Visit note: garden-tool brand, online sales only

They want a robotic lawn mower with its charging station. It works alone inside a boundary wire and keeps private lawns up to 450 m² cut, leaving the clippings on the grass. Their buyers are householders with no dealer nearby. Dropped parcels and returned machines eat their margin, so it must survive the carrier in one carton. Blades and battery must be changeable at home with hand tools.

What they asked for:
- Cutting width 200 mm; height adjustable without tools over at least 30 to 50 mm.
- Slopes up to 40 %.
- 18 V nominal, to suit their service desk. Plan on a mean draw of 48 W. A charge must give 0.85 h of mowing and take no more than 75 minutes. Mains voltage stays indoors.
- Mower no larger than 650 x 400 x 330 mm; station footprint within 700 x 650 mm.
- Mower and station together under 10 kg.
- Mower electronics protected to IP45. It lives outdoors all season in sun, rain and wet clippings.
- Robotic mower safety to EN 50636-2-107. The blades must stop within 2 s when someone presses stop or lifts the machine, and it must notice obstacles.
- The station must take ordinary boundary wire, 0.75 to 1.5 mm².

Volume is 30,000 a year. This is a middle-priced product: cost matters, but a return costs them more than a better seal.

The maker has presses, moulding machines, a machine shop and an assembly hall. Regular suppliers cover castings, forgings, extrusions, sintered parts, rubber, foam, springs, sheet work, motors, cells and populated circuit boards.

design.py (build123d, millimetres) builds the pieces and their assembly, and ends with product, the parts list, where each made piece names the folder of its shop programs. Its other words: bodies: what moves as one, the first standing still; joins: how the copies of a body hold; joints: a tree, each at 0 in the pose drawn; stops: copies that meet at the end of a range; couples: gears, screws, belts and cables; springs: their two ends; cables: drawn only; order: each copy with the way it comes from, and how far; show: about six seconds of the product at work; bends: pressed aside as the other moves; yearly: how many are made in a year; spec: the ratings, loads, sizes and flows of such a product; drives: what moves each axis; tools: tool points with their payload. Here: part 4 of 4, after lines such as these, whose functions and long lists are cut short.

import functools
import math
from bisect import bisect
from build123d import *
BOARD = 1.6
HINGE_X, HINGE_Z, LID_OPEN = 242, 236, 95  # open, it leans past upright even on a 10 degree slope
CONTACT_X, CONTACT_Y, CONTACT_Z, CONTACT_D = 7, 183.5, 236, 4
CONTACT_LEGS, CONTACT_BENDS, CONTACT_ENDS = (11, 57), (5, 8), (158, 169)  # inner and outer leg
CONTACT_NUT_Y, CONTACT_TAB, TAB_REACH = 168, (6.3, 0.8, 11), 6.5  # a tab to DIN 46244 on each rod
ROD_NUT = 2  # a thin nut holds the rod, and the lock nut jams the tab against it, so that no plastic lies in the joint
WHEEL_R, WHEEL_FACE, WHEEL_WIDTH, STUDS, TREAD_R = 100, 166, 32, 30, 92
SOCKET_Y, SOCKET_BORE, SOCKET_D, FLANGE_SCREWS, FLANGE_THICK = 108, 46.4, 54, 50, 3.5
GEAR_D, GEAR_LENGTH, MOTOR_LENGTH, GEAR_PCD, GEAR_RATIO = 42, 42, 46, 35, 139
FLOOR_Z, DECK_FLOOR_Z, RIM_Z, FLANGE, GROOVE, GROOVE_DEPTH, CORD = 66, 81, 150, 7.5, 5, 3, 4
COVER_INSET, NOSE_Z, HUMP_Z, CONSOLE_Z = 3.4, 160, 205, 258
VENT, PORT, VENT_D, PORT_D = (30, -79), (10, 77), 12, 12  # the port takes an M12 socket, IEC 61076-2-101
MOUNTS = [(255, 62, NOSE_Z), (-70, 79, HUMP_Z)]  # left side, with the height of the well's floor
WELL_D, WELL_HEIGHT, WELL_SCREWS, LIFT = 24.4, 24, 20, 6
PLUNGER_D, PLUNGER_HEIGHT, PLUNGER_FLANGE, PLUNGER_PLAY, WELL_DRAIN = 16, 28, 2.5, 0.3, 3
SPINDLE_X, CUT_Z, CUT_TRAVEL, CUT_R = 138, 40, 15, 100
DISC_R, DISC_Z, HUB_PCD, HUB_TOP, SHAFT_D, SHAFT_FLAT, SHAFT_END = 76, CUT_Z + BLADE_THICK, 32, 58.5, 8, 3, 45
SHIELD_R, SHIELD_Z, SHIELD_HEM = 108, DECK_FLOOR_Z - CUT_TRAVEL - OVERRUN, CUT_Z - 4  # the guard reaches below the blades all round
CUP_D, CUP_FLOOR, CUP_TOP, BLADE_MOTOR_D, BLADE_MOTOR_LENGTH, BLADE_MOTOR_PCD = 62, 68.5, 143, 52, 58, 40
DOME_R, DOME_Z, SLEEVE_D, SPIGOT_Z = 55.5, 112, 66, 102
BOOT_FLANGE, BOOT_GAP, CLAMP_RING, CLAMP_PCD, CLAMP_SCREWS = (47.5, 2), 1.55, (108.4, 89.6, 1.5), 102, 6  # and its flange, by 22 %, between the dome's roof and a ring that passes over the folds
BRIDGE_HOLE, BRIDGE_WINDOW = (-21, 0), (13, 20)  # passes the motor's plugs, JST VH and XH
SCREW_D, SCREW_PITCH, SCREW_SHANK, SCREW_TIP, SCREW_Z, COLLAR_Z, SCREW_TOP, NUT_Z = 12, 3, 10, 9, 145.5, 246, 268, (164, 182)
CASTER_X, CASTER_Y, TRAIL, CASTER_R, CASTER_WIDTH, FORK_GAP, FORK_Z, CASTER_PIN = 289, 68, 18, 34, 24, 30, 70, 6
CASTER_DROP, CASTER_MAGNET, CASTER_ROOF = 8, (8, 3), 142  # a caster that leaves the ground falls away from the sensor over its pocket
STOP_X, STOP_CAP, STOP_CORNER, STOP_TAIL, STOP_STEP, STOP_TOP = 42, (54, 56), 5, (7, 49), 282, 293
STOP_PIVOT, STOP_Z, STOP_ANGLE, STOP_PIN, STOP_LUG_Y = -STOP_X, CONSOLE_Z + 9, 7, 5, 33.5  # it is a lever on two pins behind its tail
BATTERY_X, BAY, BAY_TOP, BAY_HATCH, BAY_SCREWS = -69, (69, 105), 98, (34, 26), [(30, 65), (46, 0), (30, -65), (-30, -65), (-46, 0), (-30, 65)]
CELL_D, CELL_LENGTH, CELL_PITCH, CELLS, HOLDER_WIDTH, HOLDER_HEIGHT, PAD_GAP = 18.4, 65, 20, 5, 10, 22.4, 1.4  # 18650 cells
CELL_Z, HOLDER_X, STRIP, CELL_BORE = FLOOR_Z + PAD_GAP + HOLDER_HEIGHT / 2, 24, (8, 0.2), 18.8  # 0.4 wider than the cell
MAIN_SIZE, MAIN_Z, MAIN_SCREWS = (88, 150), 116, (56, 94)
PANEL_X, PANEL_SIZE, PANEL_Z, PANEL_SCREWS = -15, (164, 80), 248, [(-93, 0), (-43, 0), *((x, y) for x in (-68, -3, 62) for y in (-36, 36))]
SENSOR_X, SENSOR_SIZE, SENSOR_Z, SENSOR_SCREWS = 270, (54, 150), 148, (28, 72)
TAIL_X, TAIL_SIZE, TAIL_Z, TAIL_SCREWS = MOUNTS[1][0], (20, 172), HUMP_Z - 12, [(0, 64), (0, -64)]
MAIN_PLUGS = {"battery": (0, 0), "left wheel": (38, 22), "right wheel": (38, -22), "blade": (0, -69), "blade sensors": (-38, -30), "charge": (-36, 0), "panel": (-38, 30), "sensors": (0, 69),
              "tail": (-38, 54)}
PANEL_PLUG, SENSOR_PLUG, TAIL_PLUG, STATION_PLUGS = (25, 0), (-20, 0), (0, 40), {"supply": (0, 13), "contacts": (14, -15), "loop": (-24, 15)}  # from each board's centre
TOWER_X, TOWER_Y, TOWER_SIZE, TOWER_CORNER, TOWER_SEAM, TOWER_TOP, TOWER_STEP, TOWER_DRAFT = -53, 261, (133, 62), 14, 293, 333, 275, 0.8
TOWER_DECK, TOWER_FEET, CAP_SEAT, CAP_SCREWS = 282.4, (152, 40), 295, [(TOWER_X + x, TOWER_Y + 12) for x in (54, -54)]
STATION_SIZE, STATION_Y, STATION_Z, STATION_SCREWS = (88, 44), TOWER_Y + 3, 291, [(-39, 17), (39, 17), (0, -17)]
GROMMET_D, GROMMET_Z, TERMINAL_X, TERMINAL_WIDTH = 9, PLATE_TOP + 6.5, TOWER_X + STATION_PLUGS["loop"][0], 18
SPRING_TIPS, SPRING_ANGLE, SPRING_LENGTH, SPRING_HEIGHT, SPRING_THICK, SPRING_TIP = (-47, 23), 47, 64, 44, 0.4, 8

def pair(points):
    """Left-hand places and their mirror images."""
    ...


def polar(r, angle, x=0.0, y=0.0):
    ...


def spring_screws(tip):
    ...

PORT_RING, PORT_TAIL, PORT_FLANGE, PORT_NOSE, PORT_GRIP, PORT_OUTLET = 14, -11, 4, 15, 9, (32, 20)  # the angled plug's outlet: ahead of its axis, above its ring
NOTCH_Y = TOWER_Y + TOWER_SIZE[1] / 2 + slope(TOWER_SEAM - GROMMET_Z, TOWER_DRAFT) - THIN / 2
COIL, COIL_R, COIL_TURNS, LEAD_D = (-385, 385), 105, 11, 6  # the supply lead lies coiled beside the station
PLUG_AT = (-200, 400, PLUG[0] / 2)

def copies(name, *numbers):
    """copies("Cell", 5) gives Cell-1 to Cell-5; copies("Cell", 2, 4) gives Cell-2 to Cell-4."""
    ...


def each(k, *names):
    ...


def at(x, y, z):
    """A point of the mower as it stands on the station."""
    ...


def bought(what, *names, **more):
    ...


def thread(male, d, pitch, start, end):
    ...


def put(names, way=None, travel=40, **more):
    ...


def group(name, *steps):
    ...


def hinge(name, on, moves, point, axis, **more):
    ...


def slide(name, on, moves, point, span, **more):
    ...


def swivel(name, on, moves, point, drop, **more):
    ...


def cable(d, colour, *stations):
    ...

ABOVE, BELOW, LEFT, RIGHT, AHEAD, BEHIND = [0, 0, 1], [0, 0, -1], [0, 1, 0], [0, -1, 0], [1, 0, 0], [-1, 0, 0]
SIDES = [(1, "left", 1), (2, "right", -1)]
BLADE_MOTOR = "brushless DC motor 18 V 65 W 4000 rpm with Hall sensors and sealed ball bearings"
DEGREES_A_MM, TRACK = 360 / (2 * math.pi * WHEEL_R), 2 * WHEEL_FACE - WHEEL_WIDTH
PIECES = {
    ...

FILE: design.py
    **bought(BLADE_MOTOR, "Blade stator", material="steel", finish="aluminium", grams=370,
             threads=[thread(False, 4, 0.7, (*polar(BLADE_MOTOR_PCD / 2, 45 + 90 * k), CUP_FLOOR), (*polar(BLADE_MOTOR_PCD / 2, 45 + 90 * k), CUP_FLOOR + 8)) for k in range(4)]),
    **bought(BLADE_MOTOR, "Blade rotor", material="steel", finish="steel", grams=150, threads=[thread(False, 4, 0.7, (0, 0, SHAFT_END), (0, 0, SHAFT_END + 12))]),
}

BODIES = {
    "station": each(1, "Station plate", "Tower", "Tower cap"),
    "chassis": [*each(1, "Tub", "Seal cord", "Cover", "Vent", "Socket O-ring", "Charge socket", "Charge nut", "Charge plug", "Main board", "Sensor board", "Tail board", "Panel board", "Keypad", "Display", "Display window",
                      "Protection board", "Battery pad", "Battery gasket", "Battery cover", "Bellows", "Boot clamp", "Screw O-ring", "Stop spring", "Stop guide"),
                *(name for kind, count in {"Rim screw": 12, "Main board screw": 4, "Sensor board screw": 4, "Tail board screw": 2, "Panel screw": len(PANEL_SCREWS), "Cell": CELLS, "Cell holder": 2, "Cell link": CELLS - 1, "Cell tab": 2,
                                           "Battery screw": len(BAY_SCREWS), "Motor flange": 2, "Flange gasket": 2, "Flange screw": 8, "Gear housing": 2, "Wheel stator": 2, "Gearbox screw": 8, "Seal washer": 8,
                                           "Outer ring": 2, "Flanged outer ring": 2, "Boot screw": CLAMP_SCREWS, "Axle seal": 2, "Caster holder": 2, "Caster screw": 2, "Guide rod": 2, "Stop screw": 2,
                                           "Mount spring": 4, "Mount cap": 4, "Mount screw": 8}.items() for name in copies(kind, count))],
    "carrier": [*each(1, "Motor cup", "Spindle seal", "Motor O-ring", "Blade stator", "Bridge", "Shield"), *copies("Bridge screw", 2), *copies("Motor screw", 4)],
    "cutter": [*each(1, "Blade rotor", "Hub", "Hub washer", "Hub screw", "Disc"), *copies("Disc screw", 3), *copies("Blade", 4), *(name for kind in ("screw", "washer", "nut") for name in copies(f"Blade {kind}", 8))],
    "knob": [*each(1, "Lead screw", "Screw clip", "Knob"), *copies("Travel clip", 2)],
    "button": each(1, "Stop button", "Stop magnet"),
    "shell": [*each(1, "Upper shell", "Skirt", "Bump magnet", "Contact housing", "Hinge plate", "Hinge pin"),
              *(name for kind, count in {"Plunger": 4, "Lift magnet": 2, "Post": 4, "Post screw": 4, "Mount stud": 4, "Socket": 4, "Socket screw": 8, "Seam screw": 8, "Contact rod": 2, "Contact tab": 2,
                                         "Rod nut": 2, "Contact nut": 2, "Housing screw": 2, "Housing nut": 2, "Hinge screw": 2, "Catch magnet": 2}.items() for name in copies(kind, count))],
    "lid": [*each(1, "Lid", "Hinge arm"), *copies("Lid screw", 4), *copies("Catch magnet", 3, 4)],
}
JOINS = [
    ["Vent-1", "Cover-1", "glue"], ["Display window-1", "Cover-1", "glue"], ["Display-1", "Panel board-1", "solder"],
    ["Battery pad-1", "Battery cover-1", "glue"], ["Protection board-1", "Cell-3", "glue"], ["Knob-1", "Lead screw-1", "press"],
    ["Spindle seal-1", "Motor cup-1", "press"], ["Stop magnet-1", "Stop button-1", "glue"], ["Bump magnet-1", "Upper shell-1", "glue"],
    *([name, holder, "glue"] for name in copies("Cell", CELLS) for holder in copies("Cell holder", 2)),
    *([f"Cell link-{k}", f"Cell-{k + step}", "weld"] for k in range(1, CELLS) for step in (0, 1)),  # resistance spot welds
    ["Cell tab-1", "Cell-1", "weld"], ["Cell tab-2", f"Cell-{CELLS}", "weld"], *([name, "Protection board-1", "solder"] for name in copies("Cell tab", 2)),
    *([*each(k, "Socket", "Mount stud"), "snap"] for k in range(1, 5)),
    *([f"Catch magnet-{k}", "Upper shell-1" if k < 3 else "Lid-1", "glue"] for k in range(1, 5)),
]

JOINTS = [
    # The mower drives freely on its own wheels and rolls down the plate's edge
    {"name": "travel", "type": "turn-slide", "on": "station", "moves": "chassis", "at": at(0, 0, 0), "axis": AHEAD, "about": ABOVE, "range": {"slide": [0, 700], "turn": [-90, 0]}, "loose": True},
    slide("height", "chassis", "carrier", at(SPINDLE_X, 0, CUP_TOP), [-CUT_TRAVEL, CUT_TRAVEL]),
    hinge("knob", "chassis", "knob", at(SPINDLE_X, 0, CONSOLE_Z), ABOVE, range=[-360 * CUT_TRAVEL / SCREW_PITCH, 360 * CUT_TRAVEL / SCREW_PITCH]),
    hinge("blade", "carrier", "cutter", at(SPINDLE_X, 0, CUP_FLOOR), ABOVE),
    hinge("stop", "chassis", "button", at(STOP_X + STOP_PIVOT, 0, STOP_Z), LEFT, range=[0, STOP_ANGLE]),
    # A bump also moves the shell on its rubber posts, 5 mm until the skirt meets a bump stop; only its lift is a joint
    slide("lift", "chassis", "shell", at(*MOUNTS[0]), [0, LIFT]),
    # Two pairs of magnets hold the lid shut, and its own weight holds it open against the stop
    hinge("lid", "shell", "lid", at(HINGE_X, 0, HINGE_Z), LEFT, range=[0, LID_OPEN], holds_by="hand"),
]
COUPLES = [{"follows": "height", "drive": "knob", "ratio": -SCREW_PITCH / 360, "between": ["Bridge-1", "Lead screw-1"]}]
DRIVEN = [{"joint": "blade", "by": ["Blade stator-1", "Blade rotor-1"], "rated": 0.15, "peak": 0.4, "speed": 4000 * 6}]
for k, side, way in SIDES:
    BODIES[f"{side} wheel"] = [*each(k, "Axle", "Axle clip", "Planet carrier", "Wheel", "Tyre", "Wheel washer", "Wheel nut", "Wheel cap", "Inner ring", "Bearing shim", "Flanged inner ring")]
    BODIES[f"{side} rotor"] = each(k, "Wheel rotor")
    BODIES[f"{side} caster"] = each(k, "Fork", "Caster stem", "Stem clip", "Caster magnet", "Caster pin", "Pin clip")
    BODIES[f"{side} roller"] = each(k, "Caster wheel")
    JOINS += [[*each(k, "Tyre", "Wheel"), "overmould"], [*each(k, "Wheel cap", "Wheel"), "snap"], [*each(k, "Axle seal", "Motor flange"), "press"],
              [*each(k, "Caster stem", "Fork"), "press"], [*each(k, "Caster magnet", "Caster stem"), "glue"], [f"Lift magnet-{k}", f"Plunger-{k + 2}", "glue"],
              *([name, f"Motor flange-{k}", "press"] for name in each(k, "Outer ring", "Flanged outer ring")),
              *([name, f"Axle-{k}", "press"] for name in each(k, "Inner ring", "Flanged inner ring"))]
    JOINTS += [hinge(f"{side} wheel", "chassis", f"{side} wheel", at(0, way * SOCKET_Y, WHEEL_R), LEFT),
               hinge(f"{side} rotor", "chassis", f"{side} rotor", at(0, way * (SOCKET_Y - GEAR_LENGTH), WHEEL_R), LEFT),
               swivel(f"{side} swivel", "chassis", f"{side} caster", at(CASTER_X, way * CASTER_Y, DECK_FLOOR_Z), CASTER_DROP, holds_by="load", after={"travel.slide": 700}),
               hinge(f"{side} roller", f"{side} caster", f"{side} roller", at(CASTER_X - TRAIL, way * CASTER_Y, CASTER_R), LEFT)]
    COUPLES.append({"follows": f"{side} rotor", "drive": f"{side} wheel", "ratio": GEAR_RATIO, "between": each(k, "Wheel rotor", "Planet carrier"), "unit": True})
    DRIVEN.append({"joint": f"{side} wheel", "by": each(k, "Wheel stator", "Wheel rotor"), "rated": 2, "peak": 4, "speed": 180})


def drive_steps(k, side, way):
    """One wheel drive is built as a cartridge and screwed into its socket. A tube through the open seat backs the first inner ring while the axle is pressed in;
    the flanged bearing is then pressed on by both its rings, with the axle standing on its collar."""
    outside, inside = [0, way, 0], [0, -way, 0]
    return [group(f"{side} drive", put(f"Motor flange-{k}"), put(each(k, "Outer ring", "Inner ring"), inside), put(f"Axle seal-{k}", outside), put(f"Axle-{k}", outside),
                  put(f"Bearing shim-{k}", inside), put(each(k, "Flanged outer ring", "Flanged inner ring"), inside), put(f"Axle clip-{k}", path=[[-12, 0, 0], [0, -20 * way, 0]]),
                  put(each(k, "Gear housing", "Planet carrier", "Wheel stator", "Wheel rotor"), inside),
                  *(put(copies(name, 4 * k - 3, 4 * k), outside, 60) for name in ("Seal washer", "Gearbox screw")), put(f"Flange gasket-{k}", inside, 100)),
            put(f"@{side} drive", outside, 110), put(copies("Flange screw", 4 * k - 3, 4 * k), outside, 60)]


def caster_steps(k, side, way):
    """One caster is built in its holder, which is screwed into the tub from below."""
    return [group(f"{side} caster", put(f"Caster holder-{k}"),
                  group(f"{side} fork", put(f"Fork-{k}"), put(f"Caster stem-{k}", BELOW, 130), put(f"Caster wheel-{k}", BELOW, 60), put(f"Caster pin-{k}", RIGHT, 45), put(f"Pin clip-{k}", BEHIND, 20)),
                  put(f"@{side} fork", BELOW, 70), put(f"Stem clip-{k}", BEHIND, 25), put(f"Caster magnet-{k}", ABOVE)),
            put(f"@{side} caster", BELOW, 85), put(f"Caster screw-{k}", BELOW, 100)]


def mount_steps(k):
    """Plunger, post and stud are screwed together, and the rear ones get their magnets."""
    magnet = [put(f"Lift magnet-{k - 2}", BELOW)] if k > 2 else []
    return [group(f"mount {k}", put(f"Plunger-{k}"), put(f"Post-{k}", ABOVE), put(f"Post screw-{k}", BELOW), put(f"Mount stud-{k}", ABOVE), *magnet), put(f"@mount {k}", ABOVE, 60)]


def wheel_steps(k, side, way):
    outside = [0, way, 0]
    return [group(f"{side} wheel", put(f"Wheel-{k}"), put(f"Tyre-{k}", in_place="poured")), put(f"@{side} wheel", outside, 50), *(put(name, outside) for name in each(k, "Wheel washer", "Wheel nut", "Wheel cap"))]


ORDER = [
    put("Station plate-1"),
    group("tower", put("Tower-1"), put(copies("Contact spring", 2), ABOVE, 70), put(copies("Spring screw", 4), ABOVE), put("Station board-1", ABOVE), put(copies("Station board screw", 3), ABOVE),
          put("Tower cap-1", ABOVE), put(copies("Tower cap screw", 2), BELOW, 310), put(each(1, "Cord grip", "Loop terminal"), BELOW)),
    put("@tower", ABOVE), put(copies("Tower screw", 4), BELOW), put("Supply plug-1", ABOVE),
    group("mower", put("Tub-1"), put(copies("Guide rod", 2), ABOVE, 80),
          *(step for side in SIDES for step in caster_steps(*side)),
          put("Bellows-1", BELOW, 60), put("Boot clamp-1", BELOW, 60), put(copies("Boot screw", CLAMP_SCREWS), BELOW, 60),
          group("cup", put("Motor cup-1"), put(each(1, "Spindle seal", "Motor O-ring"), ABOVE, 100), put(each(1, "Blade stator", "Blade rotor"), ABOVE, 120),
                group("screw", put("Bridge-1"), put("Lead screw-1", ABOVE, 70), put("Travel clip-1", path=[[-14.5, 0, 0], [0, 0, -20]]), put("Travel clip-2", BEHIND, 50)),
                put("@screw", ABOVE), put(copies("Bridge screw", 2), ABOVE, 130)),
          put("@cup", ABOVE, 150), put("Shield-1", BELOW, 70), put(copies("Motor screw", 4), BELOW),
          *(step for side in SIDES for step in drive_steps(*side)),
          put("Main board-1", ABOVE, 60), put(copies("Main board screw", 4), ABOVE, 60), put("Seal cord-1", ABOVE, 130), put("Screw O-ring-1", ABOVE, 50),
          group("cover", put("Cover-1"), put("Display window-1", ABOVE), put("Vent-1", ABOVE, 70), put("Socket O-ring-1", ABOVE, 70), put("Charge socket-1", ABOVE, 70), put("Charge nut-1", BELOW, 70),
                put("Keypad-1", BELOW, 120), group("panel", put("Panel board-1"), put("Display-1", ABOVE)), put("@panel", BELOW, 120), put(copies("Panel screw", len(PANEL_SCREWS)), BELOW, 120),
                put("Sensor board-1", BELOW), put(copies("Sensor board screw", 4), BELOW), put("Tail board-1", BELOW, 60), put(copies("Tail board screw", 2), BELOW, 60)),
          put("@cover", ABOVE, 130), put(copies("Rim screw", 12), ABOVE, 130), put("Screw clip-1", path=[[-16, 0, 0], [0, 0, 20]]), put("Knob-1", ABOVE),
          put("Stop spring-1", ABOVE), group("button", put("Stop button-1"), put("Stop magnet-1", BELOW)), put("@button", ABOVE), put("Stop guide-1", ABOVE), put(copies("Stop screw", 2), ABOVE, 50),
          *(step for k in range(1, 5) for step in mount_steps(k)), put(copies("Mount spring", 4), ABOVE, 80), put(copies("Mount cap", 4), ABOVE, 80), put(copies("Mount screw", 8), ABOVE, 60), put("Charge plug-1", ABOVE, 100),
          *(step for side in SIDES for step in wheel_steps(*side)),
          group("shell", put("Upper shell-1"), put(copies("Catch magnet", 2), ABOVE), put("Bump magnet-1", BELOW), put(copies("Socket", 4), BELOW, 130), put(copies("Socket screw", 8), BELOW, 130),
                group("hinge", put("Hinge arm-1"), put("Hinge pin-1", LEFT)), put("@hinge", BELOW, 130), put("Hinge plate-1", path=[[0, 0, -3], [12, 0, 0], [0, 0, -100]]), put(copies("Hinge screw", 2), BELOW, 110),
                group("lid", put("Lid-1"), put(copies("Catch magnet", 3, 4), BELOW)), put("@lid", ABOVE, 60), put(copies("Lid screw", 4), BELOW, 130),
                group("skirt", put("Skirt-1"), group("contacts", put("Contact housing-1"), put(copies("Contact rod", 2), LEFT), *(put(copies(name, 2), RIGHT) for name in ("Rod nut", "Contact tab", "Contact nut"))),
                      put("@contacts", LEFT), put(copies("Housing screw", 2), LEFT), put(copies("Housing nut", 2), RIGHT)),
                put("@skirt", BELOW, 130), put(copies("Seam screw", 8), BELOW, 220)),
          put("@shell", ABOVE, 240),
          put("Hub-1", BELOW, 60), put("Hub washer-1", BELOW, 50), put("Hub screw-1", BELOW, 60),
          group("disc", put("Disc-1"), put(copies("Blade", 2), BELOW), put(copies("Blade", 3, 4), ABOVE), put(copies("Blade washer", 4), ABOVE), put(copies("Blade washer", 5, 8), BELOW),
                put(copies("Blade screw", 8), BELOW), put(copies("Blade nut", 8), ABOVE)),
          put("@disc", BELOW, 65), put(copies("Disc screw", 3), BELOW, 60),
          group("battery", put("Cell holder-1"), put(copies("Cell", CELLS), BEHIND, 70), put("Cell holder-2", BEHIND), put(copies("Cell link", CELLS - 1), ABOVE), put("Protection board-1", ABOVE), put(copies("Cell tab", 2), ABOVE)),
          put("@battery", BELOW, 100),
          group("hatch", put("Battery cover-1"), put("Battery gasket-1", ABOVE), put("Battery pad-1", ABOVE)), put("@hatch", BELOW, 70), put(copies("Battery screw", len(BAY_SCREWS)), BELOW, 80)),
    put("@mower", ABOVE, 340),
]


def rolling(mm, turn, blade):
    """The mower `mm` out of its station and swung by `turn` degrees, with every wheel where that leaves it."""
    swing = math.radians(turn) * TRACK / 2
    roller = (mm + abs(math.radians(turn)) * CASTER_X) * DEGREES_A_MM * WHEEL_R / CASTER_R
    return {"travel.slide": mm, "travel.turn": turn, "blade": blade, **{f"{side} wheel": round((mm - way * swing) * DEGREES_A_MM) for _, side, way in SIDES},
            **{f"{side} roller": round(roller) for _, side, _ in SIDES}}


def plug(name, dy=0.0):
    """A cable's end in a socket of the main board."""
    x, y = MAIN_PLUGS[name]
    return "chassis", at(BATTERY_X + x, y + dy, MAIN_Z + BOARD), BELOW


def inside(x, y, z, way):
    return "chassis", at(x, y, z), way


def supply_lead():
    """Down the tower, out through its cord grip, round the coil on the floor and into the plug."""
    r, y = LEAD_D / 2, STATION_Y + STATION_PLUGS["supply"][1]
    yield from (("station", point, way) for point, way in [([TOWER_X, y, STATION_Z], BELOW), ([TOWER_X, y, 250], BELOW), ([TOWER_X, NOTCH_Y - 21, GROMMET_Z + 18], BELOW), ([TOWER_X, NOTCH_Y - 3, GROMMET_Z], LEFT),
                                                           ([TOWER_X, NOTCH_Y + 10, GROMMET_Z], LEFT), ([-70, 420, r], [-0.3, 1, 0]), ([-250, 595, r], [-1, 0.4, 0]), ([-440, 590, r], [-1, -0.6, 0])])
    for k in range(4 * COIL_TURNS + 2):
        angle, radius = 180 + 90 * k, COIL_R + 16 * math.cos(1.15 * k)
        yield "station", [*polar(radius, angle, *COIL), r + 0.75 * k], [*polar(1, angle + 90), 0]
    yield "station", [-265, 350, 30], [0.5, 1, -0.1]
    yield "station", list(PLUG_AT), AHEAD


def contact_wire(tip, side):
    """From a contact spring's outer screw round the edge of the station board to its socket."""
    start, (x, y) = spring_screws(tip)[side > 0], STATION_PLUGS["contacts"]
    edge = TOWER_X + side * (STATION_SIZE[0] / 2 + 9)
    return cable(2, "black" if side < 0 else "red", ("station", [start.X + 3 * side, start.Y, TOWER_DECK + 2], [side, 0, 0]), ("station", [edge, start.Y, STATION_Z + 6], ABOVE),
                 ("station", [edge - 14 * side, start.Y, STATION_Z + 22], [-side, 0, 0]), ("station", [TOWER_X + x + 2 * side, STATION_Y + y, STATION_Z + BOARD], BELOW))


def battery_wire(d, colour, r, pin):
    """Lies in a loop of radius r on the pack, long enough to take the pack out before it is unplugged."""
    top, z = CELL_Z + HOLDER_HEIGHT / 2, BAY_TOP - 3.2
    loop = [(5 - r, -30, top + d / 2, RIGHT), (2.5, -27.5 - r, z - 1, AHEAD), (r, -30, z, LEFT), (r, 30, z, LEFT), (0, 30 + r, z, BEHIND), (-r, 30, z, RIGHT), (pin - 9, 10, z + 1, [0.6, -1, 0.25])]
    return cable(d, colour, *(inside(BATTERY_X + x, y, z, way) for x, y, z, way in loop), inside(BATTERY_X + pin, 0, MAIN_Z - 8, ABOVE), inside(BATTERY_X + pin, 0, MAIN_Z, ABOVE))


def balance_wire(k):
    """From a link between two cells over the holder to the protection board."""
    way, y, top = (-1) ** k, (k - CELLS // 2 + 0.5) * CELL_PITCH, CELL_Z + HOLDER_HEIGHT / 2
    run = [(CELL_LENGTH / 2 + 0.7, CELL_Z + 2, ABOVE), (CELL_LENGTH / 2 + 0.7, top - 1, ABOVE), (CELL_LENGTH / 2 - 3.3, top + 3, [-way, 0, 0]), (16, top + 3, [-way, 0, 0]), (13, top, BELOW)]
    return cable(1, "white", *(inside(BATTERY_X + way * x, y, z, heading) for x, z, heading in run))


def charge_wires(side, colour):
    """From a contact's tab in a slack loop to the plug, and from the socket in a service loop to the main board."""
    (x, y), (reach, high), tab = PORT, PORT_OUTLET, CONTACT_X + side * (CONTACT_LEGS[0] - TAB_REACH - CONTACT_TAB[1] / 2)
    z = HUMP_Z + PORT_NOSE - PORT_GRIP + high
    return [cable(2, colour, ("shell", at(tab, CONTACT_NUT_Y - ROD_NUT - CONTACT_TAB[2], CONTACT_Z), RIGHT), ("shell", at(45, 130 + 2 * side, CONTACT_Z), AHEAD), inside(85 + 2 * side, 102, z + 2, RIGHT), inside(x + reach, y - 1.1 * side, z, BEHIND)),
            cable(2, colour, inside(x + 1.1 * side, y, HUMP_Z + PORT_TAIL, BELOW), inside(50, 74, 150 + 1.1 * side, AHEAD), inside(88, 46, 148 + 1.1 * side, RIGHT), inside(45, 16, 154 + 1.1 * side, BEHIND),
                  inside(-80, 6 + 2 * side, 160 + 1.1 * side, BEHIND), plug("charge", 2 * side))]


def blade_cable(d, name, dy, *way):
    """Out of the motor cup through the bridge, with a slack loop for the cutting height."""
    x = SPINDLE_X + BRIDGE_HOLE[0]
    return cable(d, "black", ("carrier", at(x, dy, CUP_FLOOR + BLADE_MOTOR_LENGTH), ABOVE), ("carrier", at(x, dy, NUT_Z[0] + 25), ABOVE), inside(81, 3 * dy - 5, 222, [-1, -0.2, 0]),
                 inside(45, 5 * dy - 10, 185, BELOW), *way, plug(name))


# Rails
#   PACK   five 18650 cells behind their protection board: 18 V (21 V full), 2.5 Ah, 2.7 A in the mean, 10 A fuse; two 1.3 mm2 wires
#   +BATT  PACK through the main switch, a 50 A P-FET. The on/off key or the station closes it and the controller holds it; switched off, the mower is dead and draws nothing
#   +3V3   step-down converter on the main board, 0.3 A: controller, tilt sensor, encoders, Hall sensors, panel, sensor and tail boards
#   +12V   linear regulator on the main board, 30 mA: the blade's commutator and gate drive
#   +21V   3 A, 4 A fuse: boundary wire driver, and over springs and rods, a 4 A fuse, a current monitor, the charge switch and a diode, to PACK
#          A bought lithium-ion charger, 3 A and then 21.2 V, feeds it at the supply plug; it stands indoors and isn't drawn
#          The charge switch is open unless the controller closes it: between 0 and 45 degrees, until the pack has 21 V or takes under 0.15 A
# Loads and inputs; every command is pulled low, so nothing runs while the controller is in reset
#   wheel motors  a DRV8871 each, 0.7 A rated, limited to 1.3 A for 4 N m; their five-core cables also carry the encoders; shorted whenever they aren't driven, so they brake after a stop too
#                 a two-pole relay, its coil on +BATT, shorts both whenever the coil is dead, so they brake with the main switch off; it opens before a driver is enabled
#   blade motor   MC33035 and six MOSFETs of 19 and 50 A, 3.6 A rated, limited to 10 A and cut after 0.5 s of stall, 3 x 1 mm2; Hall sensors on a five-core cable; shorted whenever it isn't enabled;
#                 an INA180 reads the shunt at its pads and gives the controller 0.2 V for each ampere
#   stop button   a field that is too strong (pressed) or too weak (a fault) clears a latch on the panel board, whose RUN line gates off all three drivers until the start key is pressed;
#                 the panel's controller checks it with a second sensor; keys and display share the six-core cable
#   nose lift, bump, boundary coils   on the sensor board, seven-core cable; two dropped casters or a pulled plug gate off the blade driver, and without the shell's magnet nothing starts
#   tail lift     on the tail board, three-core cable; a raised rear plunger or a pulled plug gates off the blade driver
#   boundary wire   a DRV8871 on the station board, 1 A pulses, two-core cable to the terminal at the tower's foot; the wire belongs to the garden
#   cells' thermistor   third wire of the battery lead
#   mowing times  a crystal clock on the panel board, which a CR1220 cell keeps going while the mower is off
# Cables end at the five made boards in keyed JST plugs, on the contacts' tabs in locking 6.3 mm receptacles, on the contact springs in ring lugs; these ends aren't drawn
# The cover's leads lie in service loops, so that they are plugged in while it is held clear of the lead screw
CABLES = [
    battery_wire(2.8, "red", 17.7, -4), battery_wire(2.8, "black", 14.7, 0), battery_wire(1.2, "white", 12.5, 4), *map(balance_wire, range(CELLS - 1)),
    *(cable(4, "grey", inside(8, way * (SOCKET_Y - GEAR_LENGTH - MOTOR_LENGTH), WHEEL_R, [0, -way, 0]), inside(8, way * 5, WHEEL_R + 18, ABOVE), inside(-12, way * 13, MAIN_Z + 32, [-1, 0.4 * way, 0]), plug(f"{side} wheel"))
      for _, side, way in SIDES),
    blade_cable(6, "blade", -3, inside(5, -55, 150, [-1, -0.5, 0]), inside(-45, -68, 151, [-1, -0.1, -0.3])),
    blade_cable(3, "blade sensors", 3, inside(10, -14, 166, [-1, -0.3, 0]), inside(-85, -30, 156, [-1, 0, -0.5])),
    cable(4.5, "grey", inside(SENSOR_X + SENSOR_PLUG[0], 0, SENSOR_Z - BOARD, BELOW), inside(235, 25, 120, [-0.5, 1, 0]), inside(175, 83, 122, BEHIND), inside(90, 84, 128, BEHIND),
          inside(-40, 76, 148, BEHIND), plug("sensors")),
    cable(4, "grey", inside(PANEL_X + PANEL_PLUG[0], 0, PANEL_Z - BOARD, BELOW), inside(22, -38, 205, [0.6, -1, -0.8]), inside(72, -62, 182, [1, 0.3, 0]), inside(88, -40, 176, LEFT), inside(78, 30, 174, [-0.6, 1, 0]),
          inside(20, 44, 174, BEHIND), inside(-80, 32, 166, [-1, 0, -0.3]), plug("panel")),
    cable(3.5, "grey", inside(TAIL_X + TAIL_PLUG[0], TAIL_PLUG[1], TAIL_Z - BOARD, BELOW), inside(-45, 40, 160, AHEAD), inside(35, 40, 164, AHEAD), inside(48, 53, 164, LEFT), inside(35, 66, 164, BEHIND),
          inside(-82, 56, 160, [-1, 0, -0.2]), plug("tail")),
    *charge_wires(-1, "black"), *charge_wires(1, "red"),
    *(contact_wire(tip, side) for tip, side in zip(SPRING_TIPS, (-1, 1))),
    cable(3.5, "green", *(("station", [TERMINAL_X, y, z], way) for y, z, way in [(STATION_Y + STATION_PLUGS["loop"][1], STATION_Z, BELOW), (TOWER_Y + 10, 45, BELOW), (NOTCH_Y - 6, GROMMET_Z, LEFT)])),
    cable(LEAD_D, "black", *supply_lead()),
]

product = {
    "name": "Robotic lawn mower with charging station",
    "yearly": 30000,
    "pieces": PIECES,
    "bodies": BODIES,
    "joins": JOINS,
    "joints": JOINTS,
    "stops": [{"joint": "height", "at": -CUT_TRAVEL, "between": ["Bridge-1", "Travel clip-1"]}, {"joint": "height", "at": CUT_TRAVEL, "between": ["Bridge-1", "Travel clip-2"]},
              {"joint": "stop", "at": 0, "between": ["Stop button-1", "Stop guide-1"]}, {"joint": "stop", "at": STOP_ANGLE, "between": ["Stop button-1", "Cover-1"]},
              {"joint": "lift", "at": 0, "between": ["Plunger-1", "Cover-1"]}, {"joint": "lift", "at": LIFT, "between": ["Plunger-1", "Mount cap-1"]},
              *({"joint": f"{side} swivel.slide", "at": z, "between": each(k, name, "Caster holder")} for k, side, _ in SIDES for z, name in ((0, "Fork"), (-CASTER_DROP, "Stem clip"))),
              {"joint": "lid", "at": 0, "between": ["Lid-1", "Upper shell-1"]}, {"joint": "lid", "at": LID_OPEN, "between": ["Hinge arm-1", "Upper shell-1"]}],
    "couples": COUPLES,
    "springs": [{"copy": "Stop spring-1", "from": ["chassis", at(STOP_X, 0, CONSOLE_Z)], "to": ["button", at(STOP_X, 0, STOP_TOP - 2)]},
                {"copy": "Bellows-1", "from": ["chassis", at(SPINDLE_X, 0, DOME_Z)], "to": ["carrier", at(SPINDLE_X, 0, SHIELD_Z)]},  # a boot that only folds with the travel
                *({"copy": f"Mount spring-{k}", "from": ["chassis", at(x, y, z + WELL_HEIGHT)], "to": ["shell", at(x, y, z + PLUNGER_FLANGE)]} for k, (x, y, z) in enumerate(pair(MOUNTS), 1))],
    "bends": [[spring, contact] for spring in copies("Contact spring", 2) for contact in copies("Contact rod", 2)],
    "drives": DRIVEN,
    "tools": [{"on": "Disc-1", "at": at(SPINDLE_X, 0, CUT_Z), "payload_kg": 0}],
    "cables": CABLES,
    "order": ORDER,
    "show": [{"move": {"lid": LID_OPEN}, "seconds": 0.8}, {"move": {"knob": -1200}, "seconds": 1}, {"move": {"lid": 0}, "seconds": 0.7},
             {"move": rolling(700, 0, 3600), "seconds": 2.4, "steady": True},
             {"move": {**{f"{side} swivel.turn": -80 for _, side, _ in SIDES}, "blade": 4000}, "seconds": 0.3, "steady": True},
             {"move": rolling(700, -90, 5800), "seconds": 1.3, "steady": True},
             {"move": {"stop": STOP_ANGLE}, "seconds": 0.3}, {"move": {"stop": 0}, "seconds": 0.3}],
    "spec": {"grams": 7600 + 1400,
             "volts": 18, "watts": 48, "run_hours": 0.85,
             "ip": 45},  # the mower's chassis; the station, at 21 V, is a rain hood over a varnished board
}
